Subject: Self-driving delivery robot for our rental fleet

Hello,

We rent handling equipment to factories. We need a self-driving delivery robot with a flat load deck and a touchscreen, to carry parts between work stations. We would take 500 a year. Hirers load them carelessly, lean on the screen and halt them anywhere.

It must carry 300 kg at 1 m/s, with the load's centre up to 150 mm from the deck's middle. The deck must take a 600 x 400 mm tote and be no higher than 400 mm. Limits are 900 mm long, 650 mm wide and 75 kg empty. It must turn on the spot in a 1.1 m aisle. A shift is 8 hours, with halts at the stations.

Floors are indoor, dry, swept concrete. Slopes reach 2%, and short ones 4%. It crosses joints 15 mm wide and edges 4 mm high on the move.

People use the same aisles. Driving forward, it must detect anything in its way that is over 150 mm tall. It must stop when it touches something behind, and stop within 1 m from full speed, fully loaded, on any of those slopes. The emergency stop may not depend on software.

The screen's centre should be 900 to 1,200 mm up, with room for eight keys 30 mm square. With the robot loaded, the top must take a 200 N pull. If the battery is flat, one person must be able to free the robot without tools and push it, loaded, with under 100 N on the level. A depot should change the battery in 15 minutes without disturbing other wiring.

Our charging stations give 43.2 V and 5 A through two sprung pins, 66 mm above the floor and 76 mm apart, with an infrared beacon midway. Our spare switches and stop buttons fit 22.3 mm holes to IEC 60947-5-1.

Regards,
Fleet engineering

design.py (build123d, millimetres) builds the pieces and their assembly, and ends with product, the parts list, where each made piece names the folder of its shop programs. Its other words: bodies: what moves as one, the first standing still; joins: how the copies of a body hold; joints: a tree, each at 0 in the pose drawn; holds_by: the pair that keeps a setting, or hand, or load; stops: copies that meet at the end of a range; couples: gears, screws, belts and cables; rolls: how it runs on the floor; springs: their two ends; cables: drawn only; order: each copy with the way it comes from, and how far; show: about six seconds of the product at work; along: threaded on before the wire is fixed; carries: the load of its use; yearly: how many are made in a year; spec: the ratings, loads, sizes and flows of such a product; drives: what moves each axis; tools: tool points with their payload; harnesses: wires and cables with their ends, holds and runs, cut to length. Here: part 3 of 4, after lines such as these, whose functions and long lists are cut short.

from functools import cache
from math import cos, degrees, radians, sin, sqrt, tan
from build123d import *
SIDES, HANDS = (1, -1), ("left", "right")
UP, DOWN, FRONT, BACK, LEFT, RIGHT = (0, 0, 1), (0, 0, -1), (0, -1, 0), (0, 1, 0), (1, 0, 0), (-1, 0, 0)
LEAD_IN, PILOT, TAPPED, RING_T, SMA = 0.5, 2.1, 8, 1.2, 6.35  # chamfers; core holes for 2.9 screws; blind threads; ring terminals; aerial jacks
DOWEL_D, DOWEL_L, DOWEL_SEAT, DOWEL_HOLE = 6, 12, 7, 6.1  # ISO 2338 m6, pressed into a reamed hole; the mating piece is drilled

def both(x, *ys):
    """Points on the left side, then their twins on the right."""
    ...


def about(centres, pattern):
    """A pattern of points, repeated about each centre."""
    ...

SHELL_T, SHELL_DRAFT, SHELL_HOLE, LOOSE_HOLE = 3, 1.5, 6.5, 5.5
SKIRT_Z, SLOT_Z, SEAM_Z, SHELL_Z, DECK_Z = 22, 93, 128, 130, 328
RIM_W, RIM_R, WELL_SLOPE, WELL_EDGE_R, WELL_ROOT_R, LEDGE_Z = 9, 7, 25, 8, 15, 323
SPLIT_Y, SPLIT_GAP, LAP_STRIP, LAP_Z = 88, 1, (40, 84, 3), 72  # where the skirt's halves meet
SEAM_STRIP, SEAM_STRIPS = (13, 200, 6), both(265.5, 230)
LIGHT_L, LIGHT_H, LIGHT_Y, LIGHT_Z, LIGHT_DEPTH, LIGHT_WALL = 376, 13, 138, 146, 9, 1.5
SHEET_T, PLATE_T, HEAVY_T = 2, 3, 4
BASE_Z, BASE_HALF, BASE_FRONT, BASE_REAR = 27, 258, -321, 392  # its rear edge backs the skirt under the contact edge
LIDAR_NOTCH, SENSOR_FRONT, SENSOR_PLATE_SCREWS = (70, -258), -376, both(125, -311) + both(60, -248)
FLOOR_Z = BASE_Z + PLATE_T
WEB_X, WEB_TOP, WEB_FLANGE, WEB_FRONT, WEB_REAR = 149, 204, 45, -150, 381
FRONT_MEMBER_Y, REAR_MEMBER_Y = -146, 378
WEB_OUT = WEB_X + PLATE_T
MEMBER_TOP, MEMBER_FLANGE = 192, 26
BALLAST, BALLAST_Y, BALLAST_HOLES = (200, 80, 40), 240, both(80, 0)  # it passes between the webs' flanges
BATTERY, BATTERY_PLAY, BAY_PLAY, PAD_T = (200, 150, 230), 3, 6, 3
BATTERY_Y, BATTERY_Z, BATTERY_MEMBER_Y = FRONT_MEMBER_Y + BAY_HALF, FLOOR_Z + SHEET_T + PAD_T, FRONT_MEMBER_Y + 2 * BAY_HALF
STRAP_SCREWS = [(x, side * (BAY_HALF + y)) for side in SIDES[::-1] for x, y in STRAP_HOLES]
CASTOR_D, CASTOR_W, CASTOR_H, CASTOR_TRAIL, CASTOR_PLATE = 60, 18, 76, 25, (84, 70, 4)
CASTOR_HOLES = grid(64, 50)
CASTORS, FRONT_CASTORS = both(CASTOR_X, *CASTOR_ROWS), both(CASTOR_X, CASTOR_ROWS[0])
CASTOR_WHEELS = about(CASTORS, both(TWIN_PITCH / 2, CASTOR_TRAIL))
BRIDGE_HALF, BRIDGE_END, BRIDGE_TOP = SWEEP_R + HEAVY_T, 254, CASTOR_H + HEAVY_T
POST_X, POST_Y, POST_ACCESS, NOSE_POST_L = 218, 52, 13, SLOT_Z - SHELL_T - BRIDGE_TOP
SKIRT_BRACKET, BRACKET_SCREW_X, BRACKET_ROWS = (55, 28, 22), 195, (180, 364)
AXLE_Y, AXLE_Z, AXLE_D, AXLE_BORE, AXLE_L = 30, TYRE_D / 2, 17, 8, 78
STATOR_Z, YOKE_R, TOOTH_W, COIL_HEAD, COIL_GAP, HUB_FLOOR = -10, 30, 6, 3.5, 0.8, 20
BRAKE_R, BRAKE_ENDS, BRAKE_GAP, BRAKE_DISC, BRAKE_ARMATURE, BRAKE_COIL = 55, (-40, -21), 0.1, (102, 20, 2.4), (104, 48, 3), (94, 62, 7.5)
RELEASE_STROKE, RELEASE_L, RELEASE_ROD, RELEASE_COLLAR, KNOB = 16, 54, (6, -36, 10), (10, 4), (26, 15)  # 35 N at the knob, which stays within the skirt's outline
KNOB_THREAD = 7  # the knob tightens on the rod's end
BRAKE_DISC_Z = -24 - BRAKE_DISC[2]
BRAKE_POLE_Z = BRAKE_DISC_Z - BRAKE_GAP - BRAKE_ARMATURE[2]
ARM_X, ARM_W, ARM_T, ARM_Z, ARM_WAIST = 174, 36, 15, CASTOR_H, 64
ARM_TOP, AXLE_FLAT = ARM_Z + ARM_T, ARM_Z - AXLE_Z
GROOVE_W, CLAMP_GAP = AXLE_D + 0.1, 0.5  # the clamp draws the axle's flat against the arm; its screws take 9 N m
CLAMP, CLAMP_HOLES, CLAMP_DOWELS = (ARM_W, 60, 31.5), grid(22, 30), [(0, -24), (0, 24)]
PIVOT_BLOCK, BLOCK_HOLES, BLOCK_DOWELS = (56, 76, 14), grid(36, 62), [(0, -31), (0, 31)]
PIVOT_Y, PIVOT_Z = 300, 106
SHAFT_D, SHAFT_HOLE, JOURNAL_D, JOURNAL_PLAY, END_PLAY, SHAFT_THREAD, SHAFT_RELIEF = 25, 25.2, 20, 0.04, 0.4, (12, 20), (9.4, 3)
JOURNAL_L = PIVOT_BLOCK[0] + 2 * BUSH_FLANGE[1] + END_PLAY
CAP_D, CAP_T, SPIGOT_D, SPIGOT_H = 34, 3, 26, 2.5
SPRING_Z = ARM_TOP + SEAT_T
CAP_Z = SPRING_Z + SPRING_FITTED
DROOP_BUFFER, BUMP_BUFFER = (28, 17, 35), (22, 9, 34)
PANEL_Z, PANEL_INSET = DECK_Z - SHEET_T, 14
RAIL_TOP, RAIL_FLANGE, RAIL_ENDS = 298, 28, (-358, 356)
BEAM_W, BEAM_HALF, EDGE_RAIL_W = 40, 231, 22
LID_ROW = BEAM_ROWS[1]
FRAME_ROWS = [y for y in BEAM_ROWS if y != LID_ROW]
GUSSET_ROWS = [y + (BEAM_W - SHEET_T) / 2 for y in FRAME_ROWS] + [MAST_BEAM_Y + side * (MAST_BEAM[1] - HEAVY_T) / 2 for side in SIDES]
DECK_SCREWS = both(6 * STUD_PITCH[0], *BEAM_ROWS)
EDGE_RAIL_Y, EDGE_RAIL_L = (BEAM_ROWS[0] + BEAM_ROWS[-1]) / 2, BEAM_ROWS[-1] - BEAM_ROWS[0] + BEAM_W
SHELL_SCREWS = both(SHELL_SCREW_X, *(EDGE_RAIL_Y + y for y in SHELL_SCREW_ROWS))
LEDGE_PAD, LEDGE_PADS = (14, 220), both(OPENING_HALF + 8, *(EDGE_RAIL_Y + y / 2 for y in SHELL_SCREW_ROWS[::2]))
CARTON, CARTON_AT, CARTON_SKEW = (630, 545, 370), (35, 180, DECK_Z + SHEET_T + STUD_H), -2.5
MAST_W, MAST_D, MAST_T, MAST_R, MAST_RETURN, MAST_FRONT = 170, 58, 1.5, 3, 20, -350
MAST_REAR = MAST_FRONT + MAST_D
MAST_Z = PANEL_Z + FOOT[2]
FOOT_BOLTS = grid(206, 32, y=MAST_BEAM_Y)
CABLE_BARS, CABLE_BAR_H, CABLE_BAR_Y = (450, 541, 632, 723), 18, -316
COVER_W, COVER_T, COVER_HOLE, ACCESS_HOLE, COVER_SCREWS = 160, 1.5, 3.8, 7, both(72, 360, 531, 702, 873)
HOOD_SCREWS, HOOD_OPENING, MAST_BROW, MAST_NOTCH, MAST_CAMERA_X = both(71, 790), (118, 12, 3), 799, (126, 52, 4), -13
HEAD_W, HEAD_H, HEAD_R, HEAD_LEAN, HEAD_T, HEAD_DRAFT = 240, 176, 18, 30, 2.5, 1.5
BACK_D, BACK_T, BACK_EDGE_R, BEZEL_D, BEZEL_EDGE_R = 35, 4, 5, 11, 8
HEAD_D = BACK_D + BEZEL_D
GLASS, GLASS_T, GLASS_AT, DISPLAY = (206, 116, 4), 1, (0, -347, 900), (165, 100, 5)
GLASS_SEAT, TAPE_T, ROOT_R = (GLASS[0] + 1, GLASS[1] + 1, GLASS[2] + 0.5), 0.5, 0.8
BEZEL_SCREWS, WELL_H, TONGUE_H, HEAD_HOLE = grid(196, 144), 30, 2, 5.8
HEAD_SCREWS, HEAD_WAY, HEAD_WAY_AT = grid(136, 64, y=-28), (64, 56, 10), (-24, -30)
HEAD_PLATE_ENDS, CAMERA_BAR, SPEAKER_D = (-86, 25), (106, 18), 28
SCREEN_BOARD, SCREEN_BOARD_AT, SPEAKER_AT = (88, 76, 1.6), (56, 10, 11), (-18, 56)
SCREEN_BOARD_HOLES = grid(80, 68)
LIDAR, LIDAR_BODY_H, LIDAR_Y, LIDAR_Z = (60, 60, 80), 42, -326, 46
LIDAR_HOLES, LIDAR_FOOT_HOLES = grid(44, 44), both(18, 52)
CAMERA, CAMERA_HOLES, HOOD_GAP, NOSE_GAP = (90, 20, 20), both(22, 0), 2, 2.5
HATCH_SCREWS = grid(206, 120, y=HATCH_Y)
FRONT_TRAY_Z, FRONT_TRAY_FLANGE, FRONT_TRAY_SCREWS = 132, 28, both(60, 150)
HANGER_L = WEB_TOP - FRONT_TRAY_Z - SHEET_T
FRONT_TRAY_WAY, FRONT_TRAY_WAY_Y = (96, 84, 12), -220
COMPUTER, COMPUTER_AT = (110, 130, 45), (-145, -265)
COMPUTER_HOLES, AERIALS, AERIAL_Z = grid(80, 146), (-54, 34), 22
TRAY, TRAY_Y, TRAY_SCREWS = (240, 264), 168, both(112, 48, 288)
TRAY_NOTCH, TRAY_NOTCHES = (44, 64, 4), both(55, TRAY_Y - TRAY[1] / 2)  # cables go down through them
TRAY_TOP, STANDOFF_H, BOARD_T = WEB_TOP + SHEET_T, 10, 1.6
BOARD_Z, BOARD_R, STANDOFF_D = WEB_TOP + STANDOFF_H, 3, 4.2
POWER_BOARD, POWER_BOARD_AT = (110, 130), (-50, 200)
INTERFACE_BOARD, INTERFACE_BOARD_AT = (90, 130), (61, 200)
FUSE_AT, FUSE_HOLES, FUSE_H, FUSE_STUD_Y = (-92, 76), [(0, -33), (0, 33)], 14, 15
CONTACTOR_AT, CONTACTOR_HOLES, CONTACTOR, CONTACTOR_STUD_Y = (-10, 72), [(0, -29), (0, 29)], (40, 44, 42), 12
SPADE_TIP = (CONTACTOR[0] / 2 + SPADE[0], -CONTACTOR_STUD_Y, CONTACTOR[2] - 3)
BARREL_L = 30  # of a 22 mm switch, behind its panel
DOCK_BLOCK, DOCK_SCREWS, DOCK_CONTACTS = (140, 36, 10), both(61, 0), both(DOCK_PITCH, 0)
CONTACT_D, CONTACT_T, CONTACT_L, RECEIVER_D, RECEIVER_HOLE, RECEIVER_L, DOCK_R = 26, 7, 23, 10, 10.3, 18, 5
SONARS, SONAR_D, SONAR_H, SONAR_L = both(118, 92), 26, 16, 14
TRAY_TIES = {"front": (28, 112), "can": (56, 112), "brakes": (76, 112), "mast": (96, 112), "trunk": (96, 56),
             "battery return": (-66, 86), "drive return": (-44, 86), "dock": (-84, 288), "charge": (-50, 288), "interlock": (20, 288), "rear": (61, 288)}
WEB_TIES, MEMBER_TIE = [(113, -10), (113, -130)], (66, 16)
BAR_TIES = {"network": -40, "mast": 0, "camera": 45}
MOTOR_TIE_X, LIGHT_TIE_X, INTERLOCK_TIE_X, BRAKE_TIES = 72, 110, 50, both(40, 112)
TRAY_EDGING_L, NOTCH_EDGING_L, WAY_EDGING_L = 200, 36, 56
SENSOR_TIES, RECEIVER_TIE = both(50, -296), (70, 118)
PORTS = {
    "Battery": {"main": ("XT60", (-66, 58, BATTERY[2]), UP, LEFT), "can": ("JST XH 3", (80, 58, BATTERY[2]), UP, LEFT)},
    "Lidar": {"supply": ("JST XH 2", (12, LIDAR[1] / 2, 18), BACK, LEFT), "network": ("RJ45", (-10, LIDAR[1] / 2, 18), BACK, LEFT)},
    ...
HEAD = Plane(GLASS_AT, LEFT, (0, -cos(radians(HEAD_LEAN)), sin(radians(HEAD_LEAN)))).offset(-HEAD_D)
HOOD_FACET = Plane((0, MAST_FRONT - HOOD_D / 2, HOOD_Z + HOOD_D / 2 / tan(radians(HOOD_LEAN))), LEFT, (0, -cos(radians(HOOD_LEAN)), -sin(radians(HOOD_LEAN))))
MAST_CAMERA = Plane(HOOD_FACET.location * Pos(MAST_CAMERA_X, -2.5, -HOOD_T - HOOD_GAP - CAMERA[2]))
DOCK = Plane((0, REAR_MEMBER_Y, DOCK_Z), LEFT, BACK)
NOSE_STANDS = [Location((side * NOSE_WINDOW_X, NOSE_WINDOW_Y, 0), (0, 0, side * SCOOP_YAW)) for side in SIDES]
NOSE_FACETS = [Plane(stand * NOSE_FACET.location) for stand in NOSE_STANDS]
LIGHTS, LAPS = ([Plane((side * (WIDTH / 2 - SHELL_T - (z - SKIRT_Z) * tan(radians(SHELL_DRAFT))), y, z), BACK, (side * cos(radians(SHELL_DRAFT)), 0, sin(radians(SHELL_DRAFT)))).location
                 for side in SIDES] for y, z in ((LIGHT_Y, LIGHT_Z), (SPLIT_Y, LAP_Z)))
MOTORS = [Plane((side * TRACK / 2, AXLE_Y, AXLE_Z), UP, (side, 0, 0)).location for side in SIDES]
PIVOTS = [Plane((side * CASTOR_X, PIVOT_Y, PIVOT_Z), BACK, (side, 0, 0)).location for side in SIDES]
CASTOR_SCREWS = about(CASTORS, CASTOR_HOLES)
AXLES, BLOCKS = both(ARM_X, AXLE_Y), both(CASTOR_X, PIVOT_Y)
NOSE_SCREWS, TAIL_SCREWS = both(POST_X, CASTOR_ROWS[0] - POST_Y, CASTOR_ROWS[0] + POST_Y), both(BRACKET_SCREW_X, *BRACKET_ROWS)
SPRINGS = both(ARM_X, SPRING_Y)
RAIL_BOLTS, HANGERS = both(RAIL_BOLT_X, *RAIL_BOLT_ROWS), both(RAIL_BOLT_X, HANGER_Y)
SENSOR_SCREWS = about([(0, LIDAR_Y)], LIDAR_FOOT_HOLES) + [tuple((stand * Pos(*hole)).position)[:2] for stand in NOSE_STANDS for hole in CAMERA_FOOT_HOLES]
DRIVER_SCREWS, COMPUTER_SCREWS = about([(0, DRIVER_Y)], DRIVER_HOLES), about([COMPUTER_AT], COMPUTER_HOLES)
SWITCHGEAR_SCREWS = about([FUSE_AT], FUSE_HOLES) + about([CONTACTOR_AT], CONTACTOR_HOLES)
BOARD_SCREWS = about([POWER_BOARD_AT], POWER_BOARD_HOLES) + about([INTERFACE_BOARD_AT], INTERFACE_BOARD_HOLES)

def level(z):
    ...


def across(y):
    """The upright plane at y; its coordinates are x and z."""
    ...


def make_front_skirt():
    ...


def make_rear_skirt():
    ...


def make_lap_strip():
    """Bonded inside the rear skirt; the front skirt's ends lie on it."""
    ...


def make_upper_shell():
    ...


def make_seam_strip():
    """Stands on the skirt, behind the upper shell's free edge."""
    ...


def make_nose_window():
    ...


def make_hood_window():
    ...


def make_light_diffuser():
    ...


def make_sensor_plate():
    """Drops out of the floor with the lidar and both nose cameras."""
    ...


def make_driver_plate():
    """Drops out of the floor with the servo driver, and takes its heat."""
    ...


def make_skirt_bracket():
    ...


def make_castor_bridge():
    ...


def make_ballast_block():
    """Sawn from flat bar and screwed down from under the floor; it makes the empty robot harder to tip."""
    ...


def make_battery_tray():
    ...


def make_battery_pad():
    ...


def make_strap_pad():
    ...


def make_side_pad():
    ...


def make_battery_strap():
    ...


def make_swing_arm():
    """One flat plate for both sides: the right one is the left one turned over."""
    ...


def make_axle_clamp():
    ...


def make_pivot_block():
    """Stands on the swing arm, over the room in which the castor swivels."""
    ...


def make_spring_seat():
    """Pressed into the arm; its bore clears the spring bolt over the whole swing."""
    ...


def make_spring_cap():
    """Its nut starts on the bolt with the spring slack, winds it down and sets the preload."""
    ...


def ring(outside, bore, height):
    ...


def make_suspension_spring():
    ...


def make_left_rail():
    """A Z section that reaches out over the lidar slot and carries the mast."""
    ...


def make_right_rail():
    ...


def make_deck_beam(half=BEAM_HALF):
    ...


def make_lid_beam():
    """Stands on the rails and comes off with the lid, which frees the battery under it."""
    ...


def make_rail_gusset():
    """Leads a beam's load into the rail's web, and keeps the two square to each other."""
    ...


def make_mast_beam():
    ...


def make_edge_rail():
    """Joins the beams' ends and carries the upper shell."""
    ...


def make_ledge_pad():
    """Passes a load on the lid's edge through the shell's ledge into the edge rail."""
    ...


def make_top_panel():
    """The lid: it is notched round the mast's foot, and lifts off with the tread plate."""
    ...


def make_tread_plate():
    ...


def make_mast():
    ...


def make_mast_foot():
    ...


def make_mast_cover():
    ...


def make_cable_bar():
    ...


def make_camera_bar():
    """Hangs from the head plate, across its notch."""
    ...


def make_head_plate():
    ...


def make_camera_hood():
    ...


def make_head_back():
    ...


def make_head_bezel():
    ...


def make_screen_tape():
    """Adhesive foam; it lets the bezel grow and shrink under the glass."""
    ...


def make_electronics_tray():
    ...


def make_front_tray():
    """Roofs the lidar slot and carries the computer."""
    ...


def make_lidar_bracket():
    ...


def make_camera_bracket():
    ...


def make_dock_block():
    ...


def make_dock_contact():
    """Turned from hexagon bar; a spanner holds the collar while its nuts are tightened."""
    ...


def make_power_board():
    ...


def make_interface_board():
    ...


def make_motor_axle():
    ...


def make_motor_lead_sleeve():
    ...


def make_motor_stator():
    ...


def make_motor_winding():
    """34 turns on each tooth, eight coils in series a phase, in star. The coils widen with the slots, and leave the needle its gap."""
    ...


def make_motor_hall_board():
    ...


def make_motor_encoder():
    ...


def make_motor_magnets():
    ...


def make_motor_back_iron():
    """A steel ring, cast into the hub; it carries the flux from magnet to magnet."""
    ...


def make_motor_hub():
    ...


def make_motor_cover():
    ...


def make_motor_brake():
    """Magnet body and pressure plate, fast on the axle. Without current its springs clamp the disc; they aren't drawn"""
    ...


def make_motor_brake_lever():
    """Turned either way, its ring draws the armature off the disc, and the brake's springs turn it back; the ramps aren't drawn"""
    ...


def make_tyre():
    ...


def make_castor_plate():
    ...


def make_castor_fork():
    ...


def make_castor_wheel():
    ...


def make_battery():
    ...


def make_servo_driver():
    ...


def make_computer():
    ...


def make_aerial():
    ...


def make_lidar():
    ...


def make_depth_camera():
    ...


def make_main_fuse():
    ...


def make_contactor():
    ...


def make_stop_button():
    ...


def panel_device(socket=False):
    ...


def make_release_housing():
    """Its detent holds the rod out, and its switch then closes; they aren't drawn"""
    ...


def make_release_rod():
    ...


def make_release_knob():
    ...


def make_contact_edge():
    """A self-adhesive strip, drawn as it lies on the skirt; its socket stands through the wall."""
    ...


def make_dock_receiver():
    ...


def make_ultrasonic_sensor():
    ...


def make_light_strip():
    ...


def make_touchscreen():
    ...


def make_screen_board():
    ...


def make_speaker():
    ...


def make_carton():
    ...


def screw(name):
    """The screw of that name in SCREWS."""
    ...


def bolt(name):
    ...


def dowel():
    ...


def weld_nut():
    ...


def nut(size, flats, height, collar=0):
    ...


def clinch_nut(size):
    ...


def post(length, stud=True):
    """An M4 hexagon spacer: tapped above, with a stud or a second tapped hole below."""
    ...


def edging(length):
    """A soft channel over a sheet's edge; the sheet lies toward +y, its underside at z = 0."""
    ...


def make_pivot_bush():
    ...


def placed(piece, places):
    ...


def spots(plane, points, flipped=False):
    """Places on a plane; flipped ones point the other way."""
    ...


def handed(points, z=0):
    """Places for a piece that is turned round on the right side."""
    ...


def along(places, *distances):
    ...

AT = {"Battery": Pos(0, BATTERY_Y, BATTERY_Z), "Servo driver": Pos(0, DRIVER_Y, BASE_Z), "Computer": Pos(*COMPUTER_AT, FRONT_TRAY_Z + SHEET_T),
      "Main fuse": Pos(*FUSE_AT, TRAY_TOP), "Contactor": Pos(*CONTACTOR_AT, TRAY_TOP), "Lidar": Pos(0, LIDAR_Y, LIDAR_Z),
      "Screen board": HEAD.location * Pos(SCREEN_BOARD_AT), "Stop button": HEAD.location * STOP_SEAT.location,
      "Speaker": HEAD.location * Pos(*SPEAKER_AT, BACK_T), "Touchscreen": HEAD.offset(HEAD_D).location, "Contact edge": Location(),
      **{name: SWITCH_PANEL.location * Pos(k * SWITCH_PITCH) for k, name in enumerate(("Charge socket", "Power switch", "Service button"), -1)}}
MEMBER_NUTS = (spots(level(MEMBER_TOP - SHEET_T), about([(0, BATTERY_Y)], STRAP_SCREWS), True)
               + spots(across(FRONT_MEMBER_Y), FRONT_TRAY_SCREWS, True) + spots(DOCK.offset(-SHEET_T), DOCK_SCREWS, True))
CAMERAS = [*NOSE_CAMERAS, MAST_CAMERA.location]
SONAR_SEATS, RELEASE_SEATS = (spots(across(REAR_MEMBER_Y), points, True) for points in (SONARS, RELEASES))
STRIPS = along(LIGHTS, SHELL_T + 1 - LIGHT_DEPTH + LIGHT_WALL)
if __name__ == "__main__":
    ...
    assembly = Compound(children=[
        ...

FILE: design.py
        *placed(make_skirt_bracket(), handed(both(WEB_OUT, *BRACKET_ROWS), SEAM_Z - SHELL_T)),  # Skirt bracket
        Location((0, BATTERY_Y, FLOOR_Z)) * make_battery_tray(),  # Battery tray-1
        *placed(make_castor_bridge(), handed(FRONT_CASTORS)),  # Castor bridge
        *placed(weld_nut(), spots(level(BRIDGE_TOP), about(FRONT_CASTORS, CASTOR_HOLES))),  # Castor nut
        *placed(weld_nut(), spots(level(FLOOR_Z), SPRINGS)),  # Anchor nut
        *placed(weld_nut(), spots(level(WEB_TOP - PLATE_T), RAIL_BOLTS, True)),  # Rail nut
        *placed(clinch_nut(4), spots(level(FLOOR_Z), HATCH_SCREWS + SENSOR_PLATE_SCREWS) + spots(level(BASE_Z - SHEET_T), DRIVER_SCREWS, True)),  # Floor nut
        *placed(clinch_nut(4), spots(level(WEB_TOP - PLATE_T), TRAY_SCREWS, True)),  # Web nut
        *placed(clinch_nut(4), MEMBER_NUTS),  # Member nut
        *placed(make_castor_plate(), spots(Plane.XY, CASTORS)),  # Castor plate
        *placed(make_castor_fork(), spots(Plane.XY, CASTORS)),  # Castor fork
        *placed(make_castor_wheel(), [Location((x, y, CASTOR_D / 2), (0, 90, 0)) for x, y in CASTOR_WHEELS]),  # Castor wheel
        *placed(screw("Castor screw"), spots(level(CASTOR_H - CASTOR_PLATE[2]), CASTOR_SCREWS, True)),  # Castor screw

        *placed(make_swing_arm(), [Location((0, 0, ARM_Z + ARM_T / 2), (0, turn, 0)) for turn in (0, 180)]),  # Swing arm
        *placed(make_pivot_block(), spots(level(ARM_TOP), BLOCKS, True)),  # Pivot block
        *placed(dowel(), spots(level(ARM_TOP + DOWEL_SEAT), about(BLOCKS, BLOCK_DOWELS), True)),  # Block dowel
        *placed(screw("Block screw"), spots(level(ARM_TOP + PIVOT_BLOCK[2]), about(BLOCKS, BLOCK_HOLES))),  # Block screw
        *placed(make_pivot_bush(), along([pivot * Rot(turn, 0, 0) for pivot in PIVOTS for turn in (0, 180)], PIVOT_BLOCK[0] / 2)),  # Pivot bush
        *placed(ring(24, 13, 2.5), along(PIVOTS, JOURNAL_L / 2)),  # Pivot washer
        *placed(nut(12, 18, 10.8, collar=3.6), along(PIVOTS, JOURNAL_L / 2 + 2.5)),  # Pivot nut
        *placed(make_axle_clamp(), spots(level(ARM_Z - CLAMP_GAP), AXLES)),  # Axle clamp
        *placed(dowel(), spots(level(ARM_Z - CLAMP_GAP - DOWEL_SEAT), about(AXLES, CLAMP_DOWELS))),  # Clamp dowel
        *placed(screw("Clamp screw"), spots(level(ARM_TOP), about(AXLES, CLAMP_HOLES))),  # Clamp screw
        *placed(make_spring_seat(), spots(level(ARM_TOP), SPRINGS)),  # Spring seat
        *placed(bolt("Spring bolt"), spots(level(BASE_Z), SPRINGS, True)),  # Spring bolt
        *placed(make_suspension_spring(), spots(level(SPRING_Z), SPRINGS)),  # Suspension spring
        *placed(make_spring_cap(), spots(level(CAP_Z), SPRINGS)),  # Spring cap
        *placed(ring(*DROOP_BUFFER), spots(level(FLOOR_Z), SPRINGS)),  # Droop buffer
        *placed(ring(*BUMP_BUFFER), spots(level(CAP_Z - SPIGOT_H), SPRINGS, True)),  # Bump buffer
        *placed(nut(8, 13, 6.8, collar=2.4), spots(level(CAP_Z + CAP_T), SPRINGS)),  # Preload nut

        *placed(make_motor_axle(), MOTORS),  # Motor axle
        *placed(make_motor_lead_sleeve(), MOTORS),  # Motor lead sleeve
        *placed(make_motor_stator(), MOTORS),  # Motor stator
        *placed(make_motor_winding(), MOTORS),  # Motor winding
        *placed(make_motor_hall_board(), MOTORS),  # Motor Hall board
        *placed(make_motor_encoder(), MOTORS),  # Motor encoder
        *placed(ring(17.1, 12, 8), along(MOTORS, 11)),  # Hub bearing inner ring
        *placed(ring(22.8, 17, 10), along(MOTORS, -22)),  # Cover bearing inner ring
        *placed(ring(28, 17.2, 8), along(MOTORS, 11)),  # Hub bearing outer ring
        *placed(ring(35, 22.9, 10), along(MOTORS, -22)),  # Cover bearing outer ring
        *placed(ring(54, 42, 1.5), along(MOTORS, HUB_FLOOR - 1.5)),  # Motor encoder ring
        *placed(make_motor_magnets(), MOTORS),  # Motor rotor magnets
        *placed(make_motor_back_iron(), MOTORS),  # Motor back iron
        *placed(make_motor_hub(), MOTORS),  # Motor hub
        *placed(make_motor_cover(), MOTORS),  # Motor cover
        *placed(make_motor_brake(), MOTORS),  # Motor brake
        *placed(ring(*BRAKE_COIL), along(MOTORS, BRAKE_POLE_Z - BRAKE_COIL[2])),  # Motor brake coil
        *placed(ring(*BRAKE_ARMATURE), along(MOTORS, BRAKE_POLE_Z)),  # Motor brake armature
        *placed(ring(*BRAKE_DISC), along(MOTORS, BRAKE_DISC_Z)),  # Motor brake disc
        *placed(make_motor_brake_lever(), MOTORS),  # Motor brake lever
        *placed(make_tyre(), MOTORS),  # Tyre

        Location((0, BATTERY_Y, BATTERY_Z - PAD_T)) * make_battery_pad(),  # Battery pad-1
        AT["Battery"] * make_battery(),  # Battery-1
        Location((0, BATTERY_Y, BATTERY_Z + BATTERY[2])) * make_strap_pad(),  # Strap pad-1
        Location((0, BATTERY_Y, 0)) * make_battery_strap(),  # Battery strap-1
        *placed(screw("Strap screw"), spots(level(MEMBER_TOP + SHEET_T), about([(0, BATTERY_Y)], STRAP_SCREWS))),  # Strap screw
        *placed(make_side_pad(), [AT["Battery"] * Rot(0, 0, turn) * Plane((BATTERY[k] / 2 + BATTERY_PLAY, 0, z), BACK, RIGHT).location
                                  for k, z, turn in ((0, 12, 0), (0, 12, 180), (1, 175, 90), (1, 175, 270))]),  # Side pad
        Location() * make_driver_plate(),  # Driver plate-1
        AT["Servo driver"] * make_servo_driver(),  # Servo driver-1
        *placed(screw("Driver screw"), spots(level(BASE_Z + SHEET_T), DRIVER_SCREWS)),  # Driver screw
        *placed(screw("Hatch screw"), spots(level(BASE_Z - SHEET_T), HATCH_SCREWS, True)),  # Hatch screw
        Location((0, BALLAST_Y, FLOOR_Z)) * make_ballast_block(),  # Ballast block-1
        *placed(screw("Ballast screw"), spots(level(BASE_Z), about([(0, BALLAST_Y)], BALLAST_HOLES), True)),  # Ballast screw
        Location() * make_sensor_plate(),  # Sensor plate-1
        *placed(screw("Sensor plate screw"), spots(level(BASE_Z - SHEET_T), SENSOR_PLATE_SCREWS, True)),  # Sensor plate screw
        Location((0, LIDAR_Y, BASE_Z)) * make_lidar_bracket(),  # Lidar bracket-1
        AT["Lidar"] * make_lidar(),  # Lidar-1
        *placed(screw("Lidar screw"), spots(level(LIDAR_Z - SHEET_T), about([(0, LIDAR_Y)], LIDAR_HOLES), True)),  # Lidar screw
        *placed(make_camera_bracket(), NOSE_STANDS),  # Camera bracket
        *placed(make_depth_camera(), CAMERAS),  # Depth camera
        *placed(screw("Camera screw"), [p for camera, t in zip(CAMERAS, (SHEET_T, SHEET_T, PLATE_T)) for p in spots(Plane(camera).offset(-t), CAMERA_HOLES, True)]),  # Camera screw
        *placed(clinch_nut(4), spots(level(BASE_Z + SHEET_T), SENSOR_SCREWS) + spots(level(SEAM_Z - SHELL_T - SHEET_T), TAIL_SCREWS, True)),  # Bracket nut
        *placed(screw("Sensor screw"), spots(level(BASE_Z - SHEET_T), SENSOR_SCREWS, True)),  # Sensor screw
        AT["Charge socket"] * panel_device(socket=True),  # Charge socket-1
        AT["Power switch"] * panel_device(),  # Power switch-1
        AT["Service button"] * panel_device(),  # Service button-1
        *placed(make_ultrasonic_sensor(), SONAR_SEATS),  # Ultrasonic sensor
        *placed(ring(27, 22, 4), along([AT["Charge socket"], AT["Power switch"], AT["Service button"], *SONAR_SEATS, *RELEASE_SEATS], -SHEET_T - 4) + along([AT["Stop button"]], -BACK_T - 4)),  # Panel nut
        *placed(make_release_housing(), RELEASE_SEATS),  # Release housing
        *placed(make_release_rod(), RELEASE_SEATS),  # Release rod
        *placed(make_release_knob(), along(RELEASE_SEATS, RELEASE_ROD[2] - KNOB_THREAD)),  # Release knob
        DOCK.location * make_dock_block(),  # Dock block-1
        *placed(make_dock_contact(), spots(DOCK.offset(DOCK_BLOCK[2]), DOCK_CONTACTS)),  # Dock contact
        *placed(nut(5, 8, 4.7), spots(DOCK, DOCK_CONTACTS, True) + spots(DOCK.offset(-4.7 - RING_T), DOCK_CONTACTS, True)),  # Contact nut
        DOCK.offset(DOCK_BLOCK[2]).location * make_dock_receiver(),  # Dock receiver-1
        DOCK.offset(-5).location * nut(RECEIVER_D, 16, 5),  # Receiver nut-1
        *placed(screw("Dock screw"), spots(DOCK.offset(DOCK_BLOCK[2]), DOCK_SCREWS)),  # Dock screw

        Location((0, 0, WEB_TOP)) * make_electronics_tray(),  # Electronics tray-1
        Location((0, TRAY_Y + TRAY[1] / 2, WEB_TOP), (0, 0, 180)) * edging(TRAY_EDGING_L),  # Tray edging-1
        *placed(edging(NOTCH_EDGING_L), [Pos(x, y + TRAY_NOTCH[1] / 2, WEB_TOP) for x, y in TRAY_NOTCHES]),  # Notch edging
        *placed(screw("Tray screw"), spots(level(TRAY_TOP), TRAY_SCREWS)),  # Tray screw
        *placed(ring(STANDOFF_D, 3, STANDOFF_H), spots(level(WEB_TOP), BOARD_SCREWS)),  # Board standoff
        Location((*POWER_BOARD_AT, BOARD_Z)) * make_power_board(),  # Power board-1
        Location((*INTERFACE_BOARD_AT, BOARD_Z)) * make_interface_board(),  # Interface board-1
        *placed(screw("Board screw"), spots(level(BOARD_Z + BOARD_T), BOARD_SCREWS)),  # Board screw
        AT["Main fuse"] * make_main_fuse(),  # Main fuse-1
        AT["Contactor"] * make_contactor(),  # Contactor-1
        *placed(clinch_nut(4), spots(level(WEB_TOP), SWITCHGEAR_SCREWS, True) + spots(level(FRONT_TRAY_Z), COMPUTER_SCREWS, True)),  # Tray nut
        *placed(screw("Switchgear screw"), spots(level(TRAY_TOP + SHEET_T), SWITCHGEAR_SCREWS)),  # Switchgear screw
        Location((0, 0, FRONT_TRAY_Z)) * make_front_tray(),  # Front tray-1
        *placed(edging(WAY_EDGING_L), [Location((0, FRONT_TRAY_WAY_Y, FRONT_TRAY_Z), (0, 0, turn)) * Pos(0, size / 2) for size, turn in zip(FRONT_TRAY_WAY, (90, 180))]),  # Way edging

        *placed(screw("Front tray screw"), spots(across(FRONT_MEMBER_Y - 2 * SHEET_T), FRONT_TRAY_SCREWS)),  # Front tray screw
        *placed(post(HANGER_L, stud=False), spots(level(FRONT_TRAY_Z + SHEET_T), HANGERS)),  # Tray hanger
        *placed(screw("Hanger screw"), spots(level(FRONT_TRAY_Z), HANGERS, True) + spots(level(WEB_TOP + SHEET_T), HANGERS)),  # Hanger screw
        AT["Computer"] * make_computer(),  # Computer-1
        *placed(screw("Computer screw"), spots(level(FRONT_TRAY_Z + 2 * SHEET_T), COMPUTER_SCREWS)),  # Computer screw
        *placed(make_aerial(), [AT["Computer"] * Plane((-COMPUTER[0] / 2, y, AERIAL_Z), UP, RIGHT).location for y in AERIALS]),  # Aerial

        *placed(post(NOSE_POST_L), spots(level(BRIDGE_TOP), NOSE_SCREWS)),  # Nose post
        Location() * make_front_skirt(),  # Front skirt-1
        Location() * make_rear_skirt(),  # Rear skirt-1
        AT["Contact edge"] * make_contact_edge(),  # Contact edge-1
        *placed(make_lap_strip(), along(LAPS, -LAP_STRIP[2])),  # Lap strip
        *placed(make_seam_strip(), spots(level(SEAM_Z), SEAM_STRIPS)),  # Seam strip
        *placed(screw("Skirt screw"), spots(level(SLOT_Z), NOSE_SCREWS) + spots(level(SEAM_Z), TAIL_SCREWS)),  # Skirt screw
        *placed(make_nose_window(), [facet.location for facet in NOSE_FACETS]),  # Nose window
        Location() * make_left_rail(),  # Left rail-1
        Location() * make_right_rail(),  # Right rail-1
        *placed(screw("Rail screw"), spots(level(WEB_TOP + SHEET_T), RAIL_BOLTS)),  # Rail screw
        *placed(make_deck_beam(), [Pos(0, y, PANEL_Z) for y in FRAME_ROWS]),  # Deck beam
        Location((0, LID_ROW, PANEL_Z)) * make_lid_beam(),  # Lid beam-1
        *placed(make_rail_gusset(), handed(both(WEB_OUT - SHEET_T, *GUSSET_ROWS), RAIL_TOP)),  # Rail gusset
        *placed(clinch_nut(5), spots(level(PANEL_Z - SHEET_T), [p for y in (*FRAME_ROWS, LID_ROW) for p in DECK_SCREWS if p[1] == y], True)),  # Deck nut
        Location() * make_mast_beam(),  # Mast beam-1
        *placed(weld_nut(), spots(level(PANEL_Z - HEAVY_T), FOOT_BOLTS, True)),  # Mast nut
        *placed(make_edge_rail(), handed(both(BEAM_HALF, EDGE_RAIL_Y), LEDGE_Z - SHELL_T)),  # Edge rail
        Location() * make_upper_shell(),  # Upper shell-1
        *placed(make_ledge_pad(), spots(level(LEDGE_Z), LEDGE_PADS)),  # Ledge pad
        *placed(clinch_nut(4), spots(level(LEDGE_Z - SHELL_T - SHEET_T), SHELL_SCREWS, True)),  # Shell nut
        *placed(screw("Shell screw"), spots(level(LEDGE_Z), SHELL_SCREWS)),  # Shell screw
        *placed(make_light_diffuser(), LIGHTS),  # Light diffuser
        *placed(make_light_strip(), STRIPS),  # Light strip
        Location((0, 0, PANEL_Z)) * make_top_panel(),  # Top panel-1
        Location((0, 0, DECK_Z)) * make_tread_plate(),  # Tread plate-1
        *placed(screw("Deck screw"), spots(level(DECK_Z + SHEET_T), DECK_SCREWS)),  # Deck screw

        Location((0, 0, PANEL_Z)) * make_mast_foot(),  # Mast foot-1
        *placed(screw("Mast screw"), spots(level(MAST_Z), FOOT_BOLTS)),  # Mast screw
        Location() * make_mast(),  # Mast-1
        *placed(make_cable_bar(), spots(across(CABLE_BAR_Y), [(0, z) for z in CABLE_BARS])),  # Cable bar
        MAST_CAMERA.location * make_camera_bar(),  # Camera bar-1
        across(MAST_REAR + COVER_T).location * make_mast_cover(),  # Mast cover-1
        *placed(clinch_nut(3), spots(across(MAST_REAR - MAST_T), COVER_SCREWS)),  # Cover nut
        *placed(screw("Cover screw"), spots(across(MAST_REAR + COVER_T), COVER_SCREWS, True)),  # Cover screw
        Location() * make_camera_hood(),  # Camera hood-1
        HOOD_FACET.location * make_hood_window(),  # Hood window-1
        *placed(screw("Hood screw"), spots(across(MAST_FRONT + MAST_T), HOOD_SCREWS, True)),  # Hood screw
        HEAD.location * make_head_plate(),  # Head plate-1
        HEAD.location * make_head_back(),  # Head back-1
        *placed(clinch_nut(5), spots(HEAD.offset(-PLATE_T), HEAD_SCREWS, True)),  # Head nut
        *placed(screw("Head screw"), spots(HEAD.offset(BACK_T), HEAD_SCREWS)),  # Head screw
        AT["Screen board"] * make_screen_board(),  # Screen board-1
        *placed(screw("Screen board screw"), spots(Plane(AT["Screen board"]).offset(SCREEN_BOARD[2]), SCREEN_BOARD_HOLES)),  # Screen board screw
        AT["Speaker"] * make_speaker(),  # Speaker-1
        AT["Stop button"] * make_stop_button(),  # Stop button-1
        HEAD.location * make_head_bezel(),  # Head bezel-1
        HEAD.offset(HEAD_D - GLASS_T - TAPE_T).location * make_screen_tape(),  # Screen tape-1
        AT["Touchscreen"] * make_touchscreen(),  # Touchscreen-1
        *placed(screw("Bezel screw"), spots(HEAD.offset(WELL_H - HEAD_T), BEZEL_SCREWS, True)),  # Bezel screw
        Location(CARTON_AT, (0, 0, CARTON_SKEW)) * make_carton(),  # Carton-1
    ])


# ---------------------------------------------------------------- Wiring
# VBAT    battery, 38.4 V, behind the 20 A fuse: power board; through the contactor, after a precharge over 47 ohm, the servo driver (VDRIVE, 8 A rated, 16 A peak)
# +12V_A  power board, 3 A, behind its 5 A fuse and the power switch: computer, and lidar (+12V_LIDAR, 1 A fuse); the computer's USB feeds the three cameras
# +12V_B  the same, 3 A, of which 2 are used, and 2.8 while a brake lifts: screen board with display and speaker (+12V_HEAD, 2 A fuse);
#         interface board with lights, dock receiver and ultrasonic sensors (+12V_IO, 2 A fuse; +5V, +3V3); contactor coil and brakes (+12V_STOP, 2 A fuse)
# DOCK, SOCKET  43.2 V, 5 A from the charger, through diodes and an 8 A fuse to VBAT; the battery reports charge, current and temperature on CAN
# Each motor hangs on one channel of the servo driver by its own lead: three phases (5 A rated, 10 A peak), Hall sensors, encoder, thermistor.
# Its brake is lifted by the interface board, through the brake harness.
# The stop button's first contact feeds contactor coil and brakes (RUN), its second the driver's torque-off input (ENABLE); no firmware lies in either way.
# So the button, like any loss of supply, cuts the drives and applies the brakes: from 1 m/s they stop the full load in 0.5 m, and in 0.7 m down 4%.
# Their 430 N is 1.5 times what holds it on 8%; the tyres' grip holds it on 11%, and on 6% while the castors stand reversed.
# A latch keeps them on when the button is let out. The contact edge round the tail (EDGE), the charger's plug, which bridges the socket's third pole to minus (PLUG),
# and either pulled brake release (RELEASE) clear the same latch through the interlock harness, also without firmware.
# The two knobs in the tail lift the brakes by cable, with no supply, so that the robot can be pushed.

def end_on(copy, place, by, at, out, row=LEFT, **more):
    """A harness end, given in its piece's coordinates."""
    at, out, row = ((place * Pos(p)).position for p in (at, out, row))
    return {"on": copy, "by": by, "at": at, "out": out - place.position, "row": row - place.position, **more}


def port(unit, name, **more):
    return end_on(f"{unit}-1", AT[unit], *PORTS[unit][name], **more)


def camera_port(k, **more):
    return end_on(f"Depth camera-{k + 1}", CAMERAS[k], *PORTS["Depth camera"]["usb"], **more)


def stud(unit, y, z):
    return end_on(f"{unit}-1", AT[unit], "ring M5", (0, y, z), BACK if y > 0 else FRONT, UP)


def spades(unit, width, pitch):
    """Push-on terminals on the tabs of a panel device."""
    return end_on(f"{unit}-1", AT[unit], f"spade {width}", (0, 0, -BARREL_L), DOWN, pitch=pitch)


def inline(plug, at, out, mate, **more):
    """One half of a plug pair."""
    return {"by": plug, "at": at, "out": out, "row": LEFT if out[1] else BACK, "mates": mate, **more}


def power(ref, **more):
    return {"board": "Power board-1", "ref": ref, **more}


def interface(ref, **more):
    return {"board": "Interface board-1", "ref": ref, **more}


def tray_tie(name, bundle):
    return {"tie": "Electronics tray-1", "at": [*TRAY_TIES[name], TRAY_TOP + bundle / 2], "along": BACK}


def shaft_tie(x, bundle):
    return {"tie": "Pivot shaft-1", "at": [x, PIVOT_Y, PIVOT_Z + (SHAFT_D + bundle) / 2], "along": LEFT}


def member_tie(x, z, bundle):
    """On the back of the battery member."""
    return {"tie": "Battery member-1", "at": [x, BATTERY_MEMBER_Y + SHEET_T + bundle / 2, z], "along": LEFT}


def bar_ties(name, bundle):
    return {f"bar {n}": {"tie": f"Cable bar-{n}", "at": [BAR_TIES[name], CABLE_BAR_Y + bundle / 2, z], "along": UP} for n, z in enumerate(CABLE_BARS, 1)}


def in_head(*point):
    return HEAD.from_local_coords(point)


BAR_PITCH = CABLE_BARS[1] - CABLE_BARS[0]
UP_THE_MAST = ["bar 1", BAR_PITCH, "bar 2", BAR_PITCH, "bar 3", BAR_PITCH, "bar 4"]
FEEDBACK = {"+5V": "red", "0V": "black", "HALL_U": "yellow", "HALL_V": "green", "HALL_W": "blue", "ENC_A": "white", "ENC_B": "grey", "NTC": "brown", "NTC_RETURN": "violet"}
BRAKE_PLUGS, MAST_PLUG = {"left": (85, 57, 118), "right": (-85, 57, 118)}, (105, -185, 212)
MAST_WIRES = (("+12V_HEAD", "power.1", "screen.1", "red", 0.7), ("GND", "power.2", "screen.2", "black", 0.7), ("+12V_STOP", "interface.1", "stop.1", "orange", 0.6),
              ("RUN", "interface.2", "stop.2", "brown", 0.6), ("+12V_IO", "interface.5", "stop.3", "yellow", 0.02), ("ENABLE", "interface.6", "stop.4", "violet", 0.02))
CAN_WIRES = (("CANH", "yellow"), ("CANL", "green"), ("GND", "black"))
SUPPLY_WIRES = (("+12V_STOP", "orange", 0.6), ("+12V_IO", "red", 0.7), ("GND", "black", 0.65), ("GND", "black", 0.65),
                ("BAT_SENSE", "white", 0.01), ("DOCK_SENSE", "grey", 0.01), ("DRIVE_SENSE", "blue", 0.01), ("PRECHARGE", "green", 0.01))


def motor_lead(k, hand, side):
    return {"name": f"{hand.capitalize()} motor lead", "after": "Hatch screw-1",
            "ends": {"motor": end_on(f"Motor lead sleeve-{k + 1}", MOTORS[k], "lead", (0, 0, -AXLE_L - 2), DOWN, pitch=0.4),
                     "phases": port("Servo driver", f"{hand} phases", keyed="by length"), "feedback": port("Servo driver", f"{hand} encoder", keyed="by length"),
                     "brake": inline("JST SM 2", BRAKE_PLUGS[hand], DOWN, f"Brake harness.{hand}")},
            "holds": {"tie": member_tie(side * MOTOR_TIE_X, AXLE_Z, 8)},
            "runs": [{"via": ["motor", 100, [side * 115, 40, AXLE_Z + 8], "tie"], "cover": "sleeve"},
                     ["tie", 90, [side * 46, 40, 66], "phases"], {"via": ["tie", 115, [side * 26, 40, 66], "feedback"], "cover": "twisted"},
                     ["tie", 85, [side * 55, 33, 76], [side * 78, 53, 86], "brake"]],
            "wires": [*([f"{hand} {phase}", f"motor.{n}", f"phases.{n}", f"AWG18 silicone {colour}", 5] for n, (phase, colour) in enumerate(zip("UVW", ("yellow", "green", "blue")), 1)),
                      *([f"{hand} {net}", f"motor.{n + 3}", f"feedback.{n}", f"AWG28 {colour}", 0.05] for n, (net, colour) in enumerate(FEEDBACK.items(), 1)),
                      ["RUN", "brake.1", "motor.13", "AWG24 orange", 0.17], [f"{hand.upper()}_BRAKE", "brake.2", "motor.14", "AWG24 brown", 0.17]]}


def nose_camera_cable(k, hand, side, *way_up):
    """Like the lidar's cables it has a loop, so that the sensor plate comes down below the skirt before it is unplugged."""
    x, y = SENSOR_TIES[k]
    return {"name": f"{hand.capitalize()} camera cable", "after": "Sensor plate screw-1",
            "ends": {"camera": camera_port(k), "computer": port("Computer", f"{hand} camera")},
            "holds": {"tie": {"tie": "Sensor plate-1", "at": [x, y, BASE_Z + 2], "along": BACK}},
            "runs": [["camera", 80, [x + 4 * side, y - 44, 44], "tie", *way_up, "computer"]],
            "cables": [{"kind": "USB cable", "d": 3.5, "from": "computer", "to": "camera", "amps": 0.4}]}


def light_plug(side, way, mate):
    return inline("JST SM 2", [side * 222, 334, SEAM_Z + 8], [way, 0, 0], mate)


def light_lead(k, hand, side):
    """Its plug parts when the upper shell is lifted."""
    return {"name": f"{hand.capitalize()} light lead", "after": "Shell screw-1",
            "ends": {"plug": light_plug(side, side, f"Rear harness.{hand}"), "strip": end_on(f"Light strip-{k + 1}", STRIPS[k], "lead", (LIGHT_L / 2, 0, 1.3), (1, 0, -0.6), BACK)},
            "runs": [["plug", 110, [side * 252, 332, 150], [side * 250, 345, 172], [side * 258, 350, 154], "strip"]],
            "wires": [["+12V_IO", "plug.1", "strip.1", "AWG24 red", 0.25], ["LIGHT", "plug.2", "strip.2", "AWG24 blue", 0.25]]}


HARNESSES = [
    motor_lead(0, "left", 1), motor_lead(1, "right", -1), light_lead(0, "left", 1), light_lead(1, "right", -1),
    nose_camera_cable(0, "left", 1, 320, [62, -236, 44], [84, -205, 62], [48, -192, 88], [5, -208, 112], [-30, -211, 143]),
    nose_camera_cable(1, "right", -1, 280, [-64, -238, 44], [-84, -208, 60], [-52, -198, 82], [-32, -226, 104], [-40, -233, 136]),
    {"name": "Battery lead", "after": "Tray screw-1",
     "ends": {"battery": port("Battery", "main", keyed="male and female", after="Strap screw-1"), "fuse in": stud("Main fuse", -FUSE_STUD_Y, FUSE_H), "fuse out": stud("Main fuse", FUSE_STUD_Y, FUSE_H),
              "board": power("J1", keyed="male and female")},
     "holds": {"return": tray_tie("battery return", 5)},
     "runs": [["battery", 155, [-74, 8, 308], [-88, 22, 270], [-92, 24, 235], "fuse in"], ["battery", 180, [-64, 14, 308], [-66, 44, 240], "return", 115, [-70, 122, 258], "board"],
              ["fuse out", 92, [-92, 124, 258], "board"]],
     "wires": [["BATTERY", "battery.2", "fuse in.1", "AWG12 silicone red", 12], ["VBAT", "fuse out.1", "board.2", "AWG12 silicone red", 12], ["GND", "battery.1", "board.1", "AWG12 silicone black", 12]]},
    {"name": "Drive supply", "after": "Tray screw-1",
     "ends": {"board": power("J2", keyed="male and female"), "contactor in": stud("Contactor", CONTACTOR_STUD_Y, CONTACTOR[2]),
              "contactor out": stud("Contactor", -CONTACTOR_STUD_Y, CONTACTOR[2]), "driver": port("Servo driver", "supply", keyed="male and female")},
     "holds": {"return": tray_tie("drive return", 5), "fork": {"at": [-52, 54, 180], "along": UP}},
     "runs": [["board", 85, [-20, 128, 264], "contactor in"], ["board", 110, [-42, 122, 258], "return", 60, [-48, 60, 208], "fork", 185, [-48, 70, 130], [-42, 110, 120], "driver"],
              ["contactor out", 120, [-28, 26, 244], [-52, 48, 220], "fork"]],
     "wires": [["VBAT", "board.2", "contactor in.1", "AWG12 silicone red", 10], ["VDRIVE", "contactor out.1", "driver.2", "AWG12 silicone red", 10], ["GND", "board.1", "driver.1", "AWG12 silicone black", 10]]},
    {"name": "Precharge lead", "after": "Tray screw-1",
     "ends": {"board": power("J10"), "contactor": end_on("Contactor-1", AT["Contactor"], "spade 6.3", SPADE_TIP, LEFT, BACK)},
     "runs": [["board", 185, [-6, 130, 266], [48, 104, 262], [64, 74, 248], "contactor"]], "wires": [["VDRIVE", "board.2", "contactor.1", "AWG16 silicone orange", 0.05]]},
    {"name": "Interface supply", "after": "Tray screw-1", "ends": {"power": power("J7"), "interface": interface("J1")},
     "runs": [["power", 75, [10, 227, 252], "interface"]],
     "wires": [[net, f"power.{n}", f"interface.{n}", f"AWG24 {colour}", amps] for n, (net, colour, amps) in enumerate(SUPPLY_WIRES, 1)]},
    {"name": "Coil lead", "after": "Tray screw-1", "ends": {"interface": interface("J2", keyed="by length"), "coil": port("Contactor", "coil", keyed="by label")},
     "runs": [{"via": ["interface", 105, [22, 132, 256], [2, 118, 238], "coil"], "cover": "twisted"}],
     "wires": [["RUN", "interface.1", "coil.1", "AWG24 orange", 0.25], ["COIL_MINUS", "interface.2", "coil.2", "AWG24 brown", 0.25]]},
    {"name": "Driver control lead", "after": "Tray screw-1", "ends": {"interface": interface("J3"), "can": port("Servo driver", "can"), "enable": port("Servo driver", "torque off")},
     "holds": {"tie": tray_tie("can", 8), "fork": {"at": [56, 135, 117], "along": UP}},
     "runs": [{"via": ["interface", 70, [57, 134, 238], "tie", 220, [50, 66, 211], [48, 52, 190], [52, 90, 160], "fork", 58, "can"], "cover": "twisted"}, ["fork", 58, "enable"]],
     "wires": [*([net, f"interface.{n}", f"can.{n}", f"AWG24 {colour}", 0.05] for n, (net, colour) in enumerate(CAN_WIRES, 1)),
               ["ENABLE", "interface.4", "enable.1", "AWG24 violet", 0.01], ["GND", "interface.5", "enable.2", "AWG24 black", 0.01]]},
    {"name": "Brake harness", "after": "Tray screw-1",
     "ends": {"brakes": interface("J11"), **{hand: inline("JST SM 2", at, UP, f"{hand.capitalize()} motor lead.brake") for hand, at in BRAKE_PLUGS.items()}},
     "holds": {"tie": tray_tie("brakes", 5), "fork": {"at": [66, 54, 180], "along": UP}, **{f"across {n}": member_tie(*at, 4) for n, at in enumerate(BRAKE_TIES, 1)}},
     "runs": [["brakes", 80, [90, 148, 242], "tie", 85, [68, 66, 210], "fork", 60, "left"],
              ["fork", 100, [62, 36, 124], "across 1", 85, "across 2", 115, [-68, 28, 128], [-80, 44, 158], "right"]],
     "wires": [wire for k, hand in enumerate(BRAKE_PLUGS) for wire in (
         ["RUN", f"brakes.{2 * k + 1}", f"{hand}.1", "AWG22 orange", 0.17], [f"{hand.upper()}_BRAKE", f"brakes.{2 * k + 2}", f"{hand}.2", "AWG22 brown", 0.17])]},
    {"name": "Dock lead", "after": "Contact nut-3",
     "ends": {"board": power("J8", after="Tray screw-1"),
              **{pole: end_on(f"Contact nut-{k + 1}", DOCK.location, "ring M5", (*DOCK_CONTACTS[k], -4.7), (-SIDES[k], 0, 0), DOWN) for k, pole in enumerate(("plus", "minus"))}},
     "holds": {"tie": {**tray_tie("dock", 4), "after": "Tray screw-1"}, "fork": {"at": [-20, 336, 122], "along": UP}},
     "runs": [["board", 70, [-86, 266, 242], "tie", 150, [-74, 320, 190], [-40, 326, 145], "fork", 100, [14, 350, 72], "plus"], ["fork", 90, [-16, 350, 72], "minus"]],
     "wires": [["DOCK", "plus.1", "board.1", "AWG18 silicone red", 5], ["GND", "minus.1", "board.3", "AWG18 silicone black", 5]]},
    {"name": "Charge and switch harness", "after": "Tray screw-1",
     "ends": {"socket in": power("J9"), "switch in": power("J3"), "socket": spades("Charge socket", 4.8, 9), "switch": spades("Power switch", 2.8, 9)},
     "holds": {"tie": tray_tie("charge", 6)},
     "runs": [["socket in", 70, [-58, 266, 242], "tie"], ["switch in", 65, [-44, 266, 242], "tie"], ["tie", 75, [-52, 314, 192], "socket"], ["tie", 90, [-24, 314, 190], "switch"]],
     "wires": [["SOCKET", "socket.1", "socket in.1", "AWG18 silicone red", 5], ["GND", "socket.2", "socket in.4", "AWG18 silicone black", 5],
               ["SW_IN", "switch in.5", "switch.1", "AWG20 silicone orange", 1.5], ["VSW", "switch.2", "switch in.1", "AWG20 silicone brown", 1.5]]},
    {"name": "Interlock harness", "after": "Tray screw-1",
     "ends": {"interface": interface("J15"), "edge": port("Contact edge", "contact"),
              "socket": end_on("Charge socket-1", AT["Charge socket"], "spade 2.8", (0, 5.5, -BARREL_L), DOWN),
              **{hand: end_on(f"Release housing-{k + 1}", RELEASE_SEATS[k], "spade 2.8", (0, 7.5, -RELEASE_L / 2), BACK, pitch=8) for k, hand in enumerate(HANDS)}},
     "holds": {"tie": tray_tie("interlock", 4), **{f"{hand} tie": shaft_tie(side * INTERLOCK_TIE_X, 4) for hand, side in zip(HANDS, SIDES)}},
     "runs": [["interface", 110, [42, 248, 250], [20, 266, 236], "tie", 145, [22, 314, 190], [66, 296, 142], "left tie", 105, "right tie"],
              ["left tie", 100, [88, 326, 118], "left"], ["right tie", 100, [-88, 326, 118], "right"], ["right tie", 85, [-70, 302, 140], "socket"],
              ["right tie", 200, [-80, 322, 108], [-84, 316, 66], [-86, 340, 42], "edge"]],
     "wires": [["EDGE", "interface.1", "edge.1", "AWG24 white", 0.01], ["GND", "interface.2", "edge.2", "AWG24 black", 0.01], ["PLUG", "interface.3", "socket.1", "AWG24 yellow", 0.01],
               *(wire for k, hand in enumerate(HANDS) for wire in (
                   ["RELEASE", f"interface.{2 * k + 4}", f"{hand}.1", "AWG24 grey", 0.01], ["GND", f"interface.{2 * k + 5}", f"{hand}.2", "AWG24 black", 0.01]))]},
    # it passes the battery on the left web's flange
    {"name": "Front harness", "after": "Front tray screw-1",
     "ends": {"computer out": power("J4"), "lidar out": power("J6"), "serial out": interface("J4"), "computer": port("Computer", "supply"), "serial": port("Computer", "serial"),
              "lidar": port("Lidar", "supply", after="Sensor plate screw-1"),
              "gauge": interface("J12", keyed="by length"), "battery": port("Battery", "can", keyed="by length", after="Strap screw-1"),
              "power": power("J5"), "interface": interface("J5"), "plug": inline("Micro-Fit 2x3", MAST_PLUG, BACK, "Mast harness.plug")},
     "holds": {"front": tray_tie("front", 5.5), "mast": tray_tie("mast", 6), "trunk": tray_tie("trunk", 8),
               **{f"web {n}": {"tie": "Left web-1", "at": [*at, WEB_TOP + 3.5], "along": BACK} for n, at in enumerate(WEB_TIES, 1)},
               "member": {"tie": "Front member-1", "at": [MEMBER_TIE[0], FRONT_MEMBER_Y - MEMBER_TIE[1], MEMBER_TOP + 2.75], "along": LEFT}},
     "runs": [["computer out", 80, [12, 142, 236], "front"], ["lidar out", 100, [14, 165, 236], "front"], {"via": ["serial out", 70, [40, 134, 238], "front"], "cover": "twisted"},
              ["power", 205, [30, 192, 258], [80, 146, 252], "mast"], ["interface", 70, [88, 134, 236], "mast"], {"via": ["gauge", 105, [104, 160, 252], "mast"], "cover": "twisted"},
              {"via": ["front", 100, [62, 86, 218], "trunk"], "cover": "braid"},
              {"via": ["mast", 60, "trunk", 73, [108, 24, 210], "web 1", 121, "web 2", 75, [106, -156, 204], "member"], "cover": "braid"}, ["web 2", 50, "plug"],
              {"via": ["trunk", 140, [90, 30, 240], [84, 14, 290], "battery"], "cover": "twisted"},
              ["member", 185, [20, -185, 190], [-45, -234, 172], "computer"], {"via": ["member", 180, [10, -180, 188], [-50, -211, 170], "serial"], "cover": "twisted"},
              ["member", 330, [36, -195, 172], [28, -225, 115], [34, -205, 70], [24, -222, 42], [14, -256, 60], "lidar"]],
     "wires": [["+12V_A", "computer out.1", "computer.1", "AWG20 red", 1.7], ["GND", "computer out.2", "computer.2", "AWG20 black", 1.7],
               ["+12V_LIDAR", "lidar out.1", "lidar.1", "AWG24 red", 0.25], ["GND", "lidar out.3", "lidar.2", "AWG24 black", 0.25],
               ["TX>RX", "serial out.1", "serial.1", "AWG26 white", 0.01], ["RX>TX", "serial out.2", "serial.2", "AWG26 grey", 0.01], ["GND", "serial out.4", "serial.3", "AWG26 black", 0.01],
               *([net, f"gauge.{n}", f"battery.{n}", f"AWG24 {colour}", 0.05] for n, (net, colour) in enumerate(CAN_WIRES, 1)),
               *([net, start, f"plug.{n}", f"AWG22 {colour}", amps] for n, (net, start, _, colour, amps) in enumerate(MAST_WIRES, 1))]},
    {"name": "Lidar cable", "after": "Sensor plate screw-1",
     "ends": {"lidar": port("Lidar", "network"), "computer": port("Computer", "lidar")},
     "runs": [["lidar", 250, [-10, -240, 52], [-8, -204, 66], [-10, -222, 98], [-16, -246, 122], [-36, -252, 143], "computer"]],
     "cables": [{"kind": "Cat6 slim patch cable", "d": 3.8, "from": "lidar", "to": "computer"}]},
    {"name": "Rear harness", "after": "Tray screw-1",
     "ends": {"left out": interface("J9", keyed="interchangeable"), "right out": interface("J6", keyed="interchangeable"), "receiver in": interface("J7"), "button in": interface("J8"),
              "button": spades("Service button", 2.8, 9), "receiver": end_on("Dock receiver-1", DOCK.location, "lead", (0, 0, DOCK_BLOCK[2] - RECEIVER_L), DOWN),
              "left": light_plug(1, -1, "Left light lead.plug"), "right": light_plug(-1, 1, "Right light lead.plug"),
              **{f"sonar {n} in": interface(f"J{n + 12}", keyed="by label") for n in (1, 2)},
              **{f"sonar {n}": end_on(f"Ultrasonic sensor-{n}", seat, "lead", (0, 0, -SONAR_L), DOWN) for n, seat in enumerate(SONAR_SEATS, 1)}},
     "holds": {"tie": tray_tie("rear", 6), "wall": {"tie": "Rear member-1", "at": [RECEIVER_TIE[0], REAR_MEMBER_Y - SHEET_T - 1.2, RECEIVER_TIE[1]], "along": UP},
               **{f"{hand} tie": shaft_tie(side * LIGHT_TIE_X, 4) for hand, side in zip(HANDS, SIDES)}},
     "runs": [*([end, length, [x, 268, 236], "tie"] for end, length, x in (
                  ("sonar 2 in", 85, 36), ("right out", 65, 45), ("receiver in", 55, 55), ("button in", 55, 67), ("left out", 65, 77), ("sonar 1 in", 85, 86))),
              ["tie", 75, [56, 314, 190], "button"], ["tie", 140, [76, 340, 175], "wall", 130, [50, 340, 92], [10, 340, 76], "receiver"],
              ["tie", 145, [70, 316, 180], [82, 304, 132], "left tie", 120, [150, 330, 138], "left"], ["left tie", 110, [132, 322, 118], [122, 340, 96], "sonar 1"],
              {"via": ["tie", 245, [40, 316, 180], [20, 312, 142], [-70, 306, 128], "right tie"], "cover": "tape"},
              ["right tie", 120, [-150, 330, 138], "right"], ["right tie", 110, [-132, 322, 118], [-122, 340, 96], "sonar 2"]],
     "wires": [*(wire for hand in ("left", "right") for wire in (["+12V_IO", f"{hand} out.1", f"{hand}.1", "AWG24 red", 0.25], ["LIGHT", f"{hand} out.2", f"{hand}.2", "AWG24 blue", 0.25])),
               *([net, f"receiver in.{n}", f"receiver.{n}", f"AWG26 {colour}", 0.01] for n, (net, colour) in enumerate((("+3V3", "red"), ("IR", "yellow"), ("GND", "black")), 1)),
               *([net, f"sonar {n} in.{pin}", f"sonar {n}.{pin}", f"AWG26 {colour}", 0.01]
                 for n in (1, 2) for pin, (net, colour) in enumerate((("+5V", "red"), (f"PING{n}", "yellow"), (f"ECHO{n}", "white"), ("GND", "black")), 1)),
               ["BUTTON", "button in.1", "button.1", "AWG24 green", 0.01], ["GND", "button in.4", "button.2", "AWG24 black", 0.01]]},
    {"name": "Mast harness", "after": "Screen board screw-1",
     "ends": {"plug": inline("Micro-Fit 2x3", MAST_PLUG, FRONT, "Front harness.plug", after="Mast screw-1"), "screen": port("Screen board", "supply"), "stop": spades("Stop button", 2.8, 4)},
     "holds": bar_ties("mast", 5),
     "runs": [{"via": ["plug", 340, [80, -238, 220], [6, -300, 275], *UP_THE_MAST], "cover": "braid"},
              ["bar 4", 190, in_head(-12, -36, 0), in_head(-8, -6, 16), "screen"],
              {"via": ["bar 4", 236, in_head(-24, -42, 0), in_head(-30, -10, 26), in_head(-48, 22, 26), "stop"], "cover": "braid"}],
     "wires": [[net, f"plug.{n}", end, f"AWG22 {colour}", amps] for n, (net, _, end, colour, amps) in enumerate(MAST_WIRES, 1)]},
    {"name": "Screen network cable", "after": "Screen board screw-1",
     "ends": {"computer": port("Computer", "screen", after="Mast screw-1"), "screen": port("Screen board", "network")}, "holds": bar_ties("network", 4),
     "runs": [["computer", 310, [-42, -314, 195], *UP_THE_MAST, 215, in_head(-44, -28, 0), in_head(-38, 10, 16), "screen"]],
     "cables": [{"kind": "Cat6 slim patch cable", "d": 3.8, "from": "computer", "to": "screen"}]},
    {"name": "Mast camera cable", "after": "Screen board screw-1",
     "ends": {"computer": port("Computer", "mast camera", after="Mast screw-1"), "camera": camera_port(2, exit=-MAST_CAMERA.y_dir)}, "holds": bar_ties("camera", 4),
     "runs": [["computer", 385, [0, -298, 160], [42, -310, 240], *UP_THE_MAST, 80, "camera"]],
     "cables": [{"kind": "USB cable", "d": 3.5, "from": "computer", "to": "camera", "amps": 0.4}]},
    {"name": "Speaker lead", "after": "Screen board screw-1",
     "ends": {"speaker": end_on("Speaker-1", AT["Speaker"], "lead", (SPEAKER_D / 2, 0, 3), LEFT, BACK), "board": port("Screen board", "speaker")},
     "runs": [{"via": ["speaker", 50, in_head(22, 64, 13), "board"], "cover": "twisted"}],
     "wires": [["SPEAKER+", "board.1", "speaker.1", "AWG26 red", 0.5], ["SPEAKER-", "board.2", "speaker.2", "AWG26 black", 0.5]]},
    {"name": "Display cable", "after": "Screen board screw-1",
     "ends": {"board": port("Screen board", "display"), "display": port("Touchscreen", "display")},
     "runs": [["board", 100, in_head(SCREEN_BOARD_AT[0], -66, 27), "display"]],
     "cables": [{"kind": "FFC 30-way 0.5 pitch", "from": "board", "to": "display"}]},
]


# ---------------------------------------------------------------- Product

def copies(name, count, lot=0):
    """The names of count copies; lot picks a later set of as many."""
    return [f"{name}-{lot * count + k + 1}" for k in range(count)]


def made(material, finish, *names):
    return {name: {"folder": name.lower().replace(" ", "_"), "material": material, "finish": finish} for name in names}


def bought(name, finish, material, grams, **more):
    return {"bought": name, "finish": finish, "material": material, "grams": grams, **more}


def threads(male, size, pitch, z0, z1, points=((0, 0),)):
    return [{"male": male, "d": size, "pitch": pitch, "from": [x, y, z0], "to": [x, y, z1]} for x, y in points]


def joined(how, host, *guests):
    return [[guest, host, how] for guest in guests]


def put(names, way=None, travel=40):
    step = {"put": [names] if isinstance(names, str) else names}
    return {**step, "from": way, "travel": travel} if way else step


def group(name, *steps):
    return {"group": name, "steps": list(steps)}


STEEL, FRAME_PAINT, WHITE_PAINT, WHITE = "mild steel S235", "black paint", "#f2f1ee paint", "#f2f1ee plastic"
HUB_MOTOR = ("hub servo motor 5.5 inch, 36 V 200 W, 6.5 N m, with N35SH magnets, Hall sensors, 1024-line encoder and spring-applied brake 15 N m "
             "with hand release and built-in economiser (12 V; 1 A to lift, 0.17 A to hold)")
CASTOR = f"twin-wheel swivel castor 60 mm, crowned polyurethane treads of 75 Shore D, {CASTOR_TRAIL} trail, double ball race, 250 kg"
PULL_CABLE = f"Bowden pull control with detent and warning switch (1 NO), {RELEASE_STROKE} stroke, 22 mm panel housing"
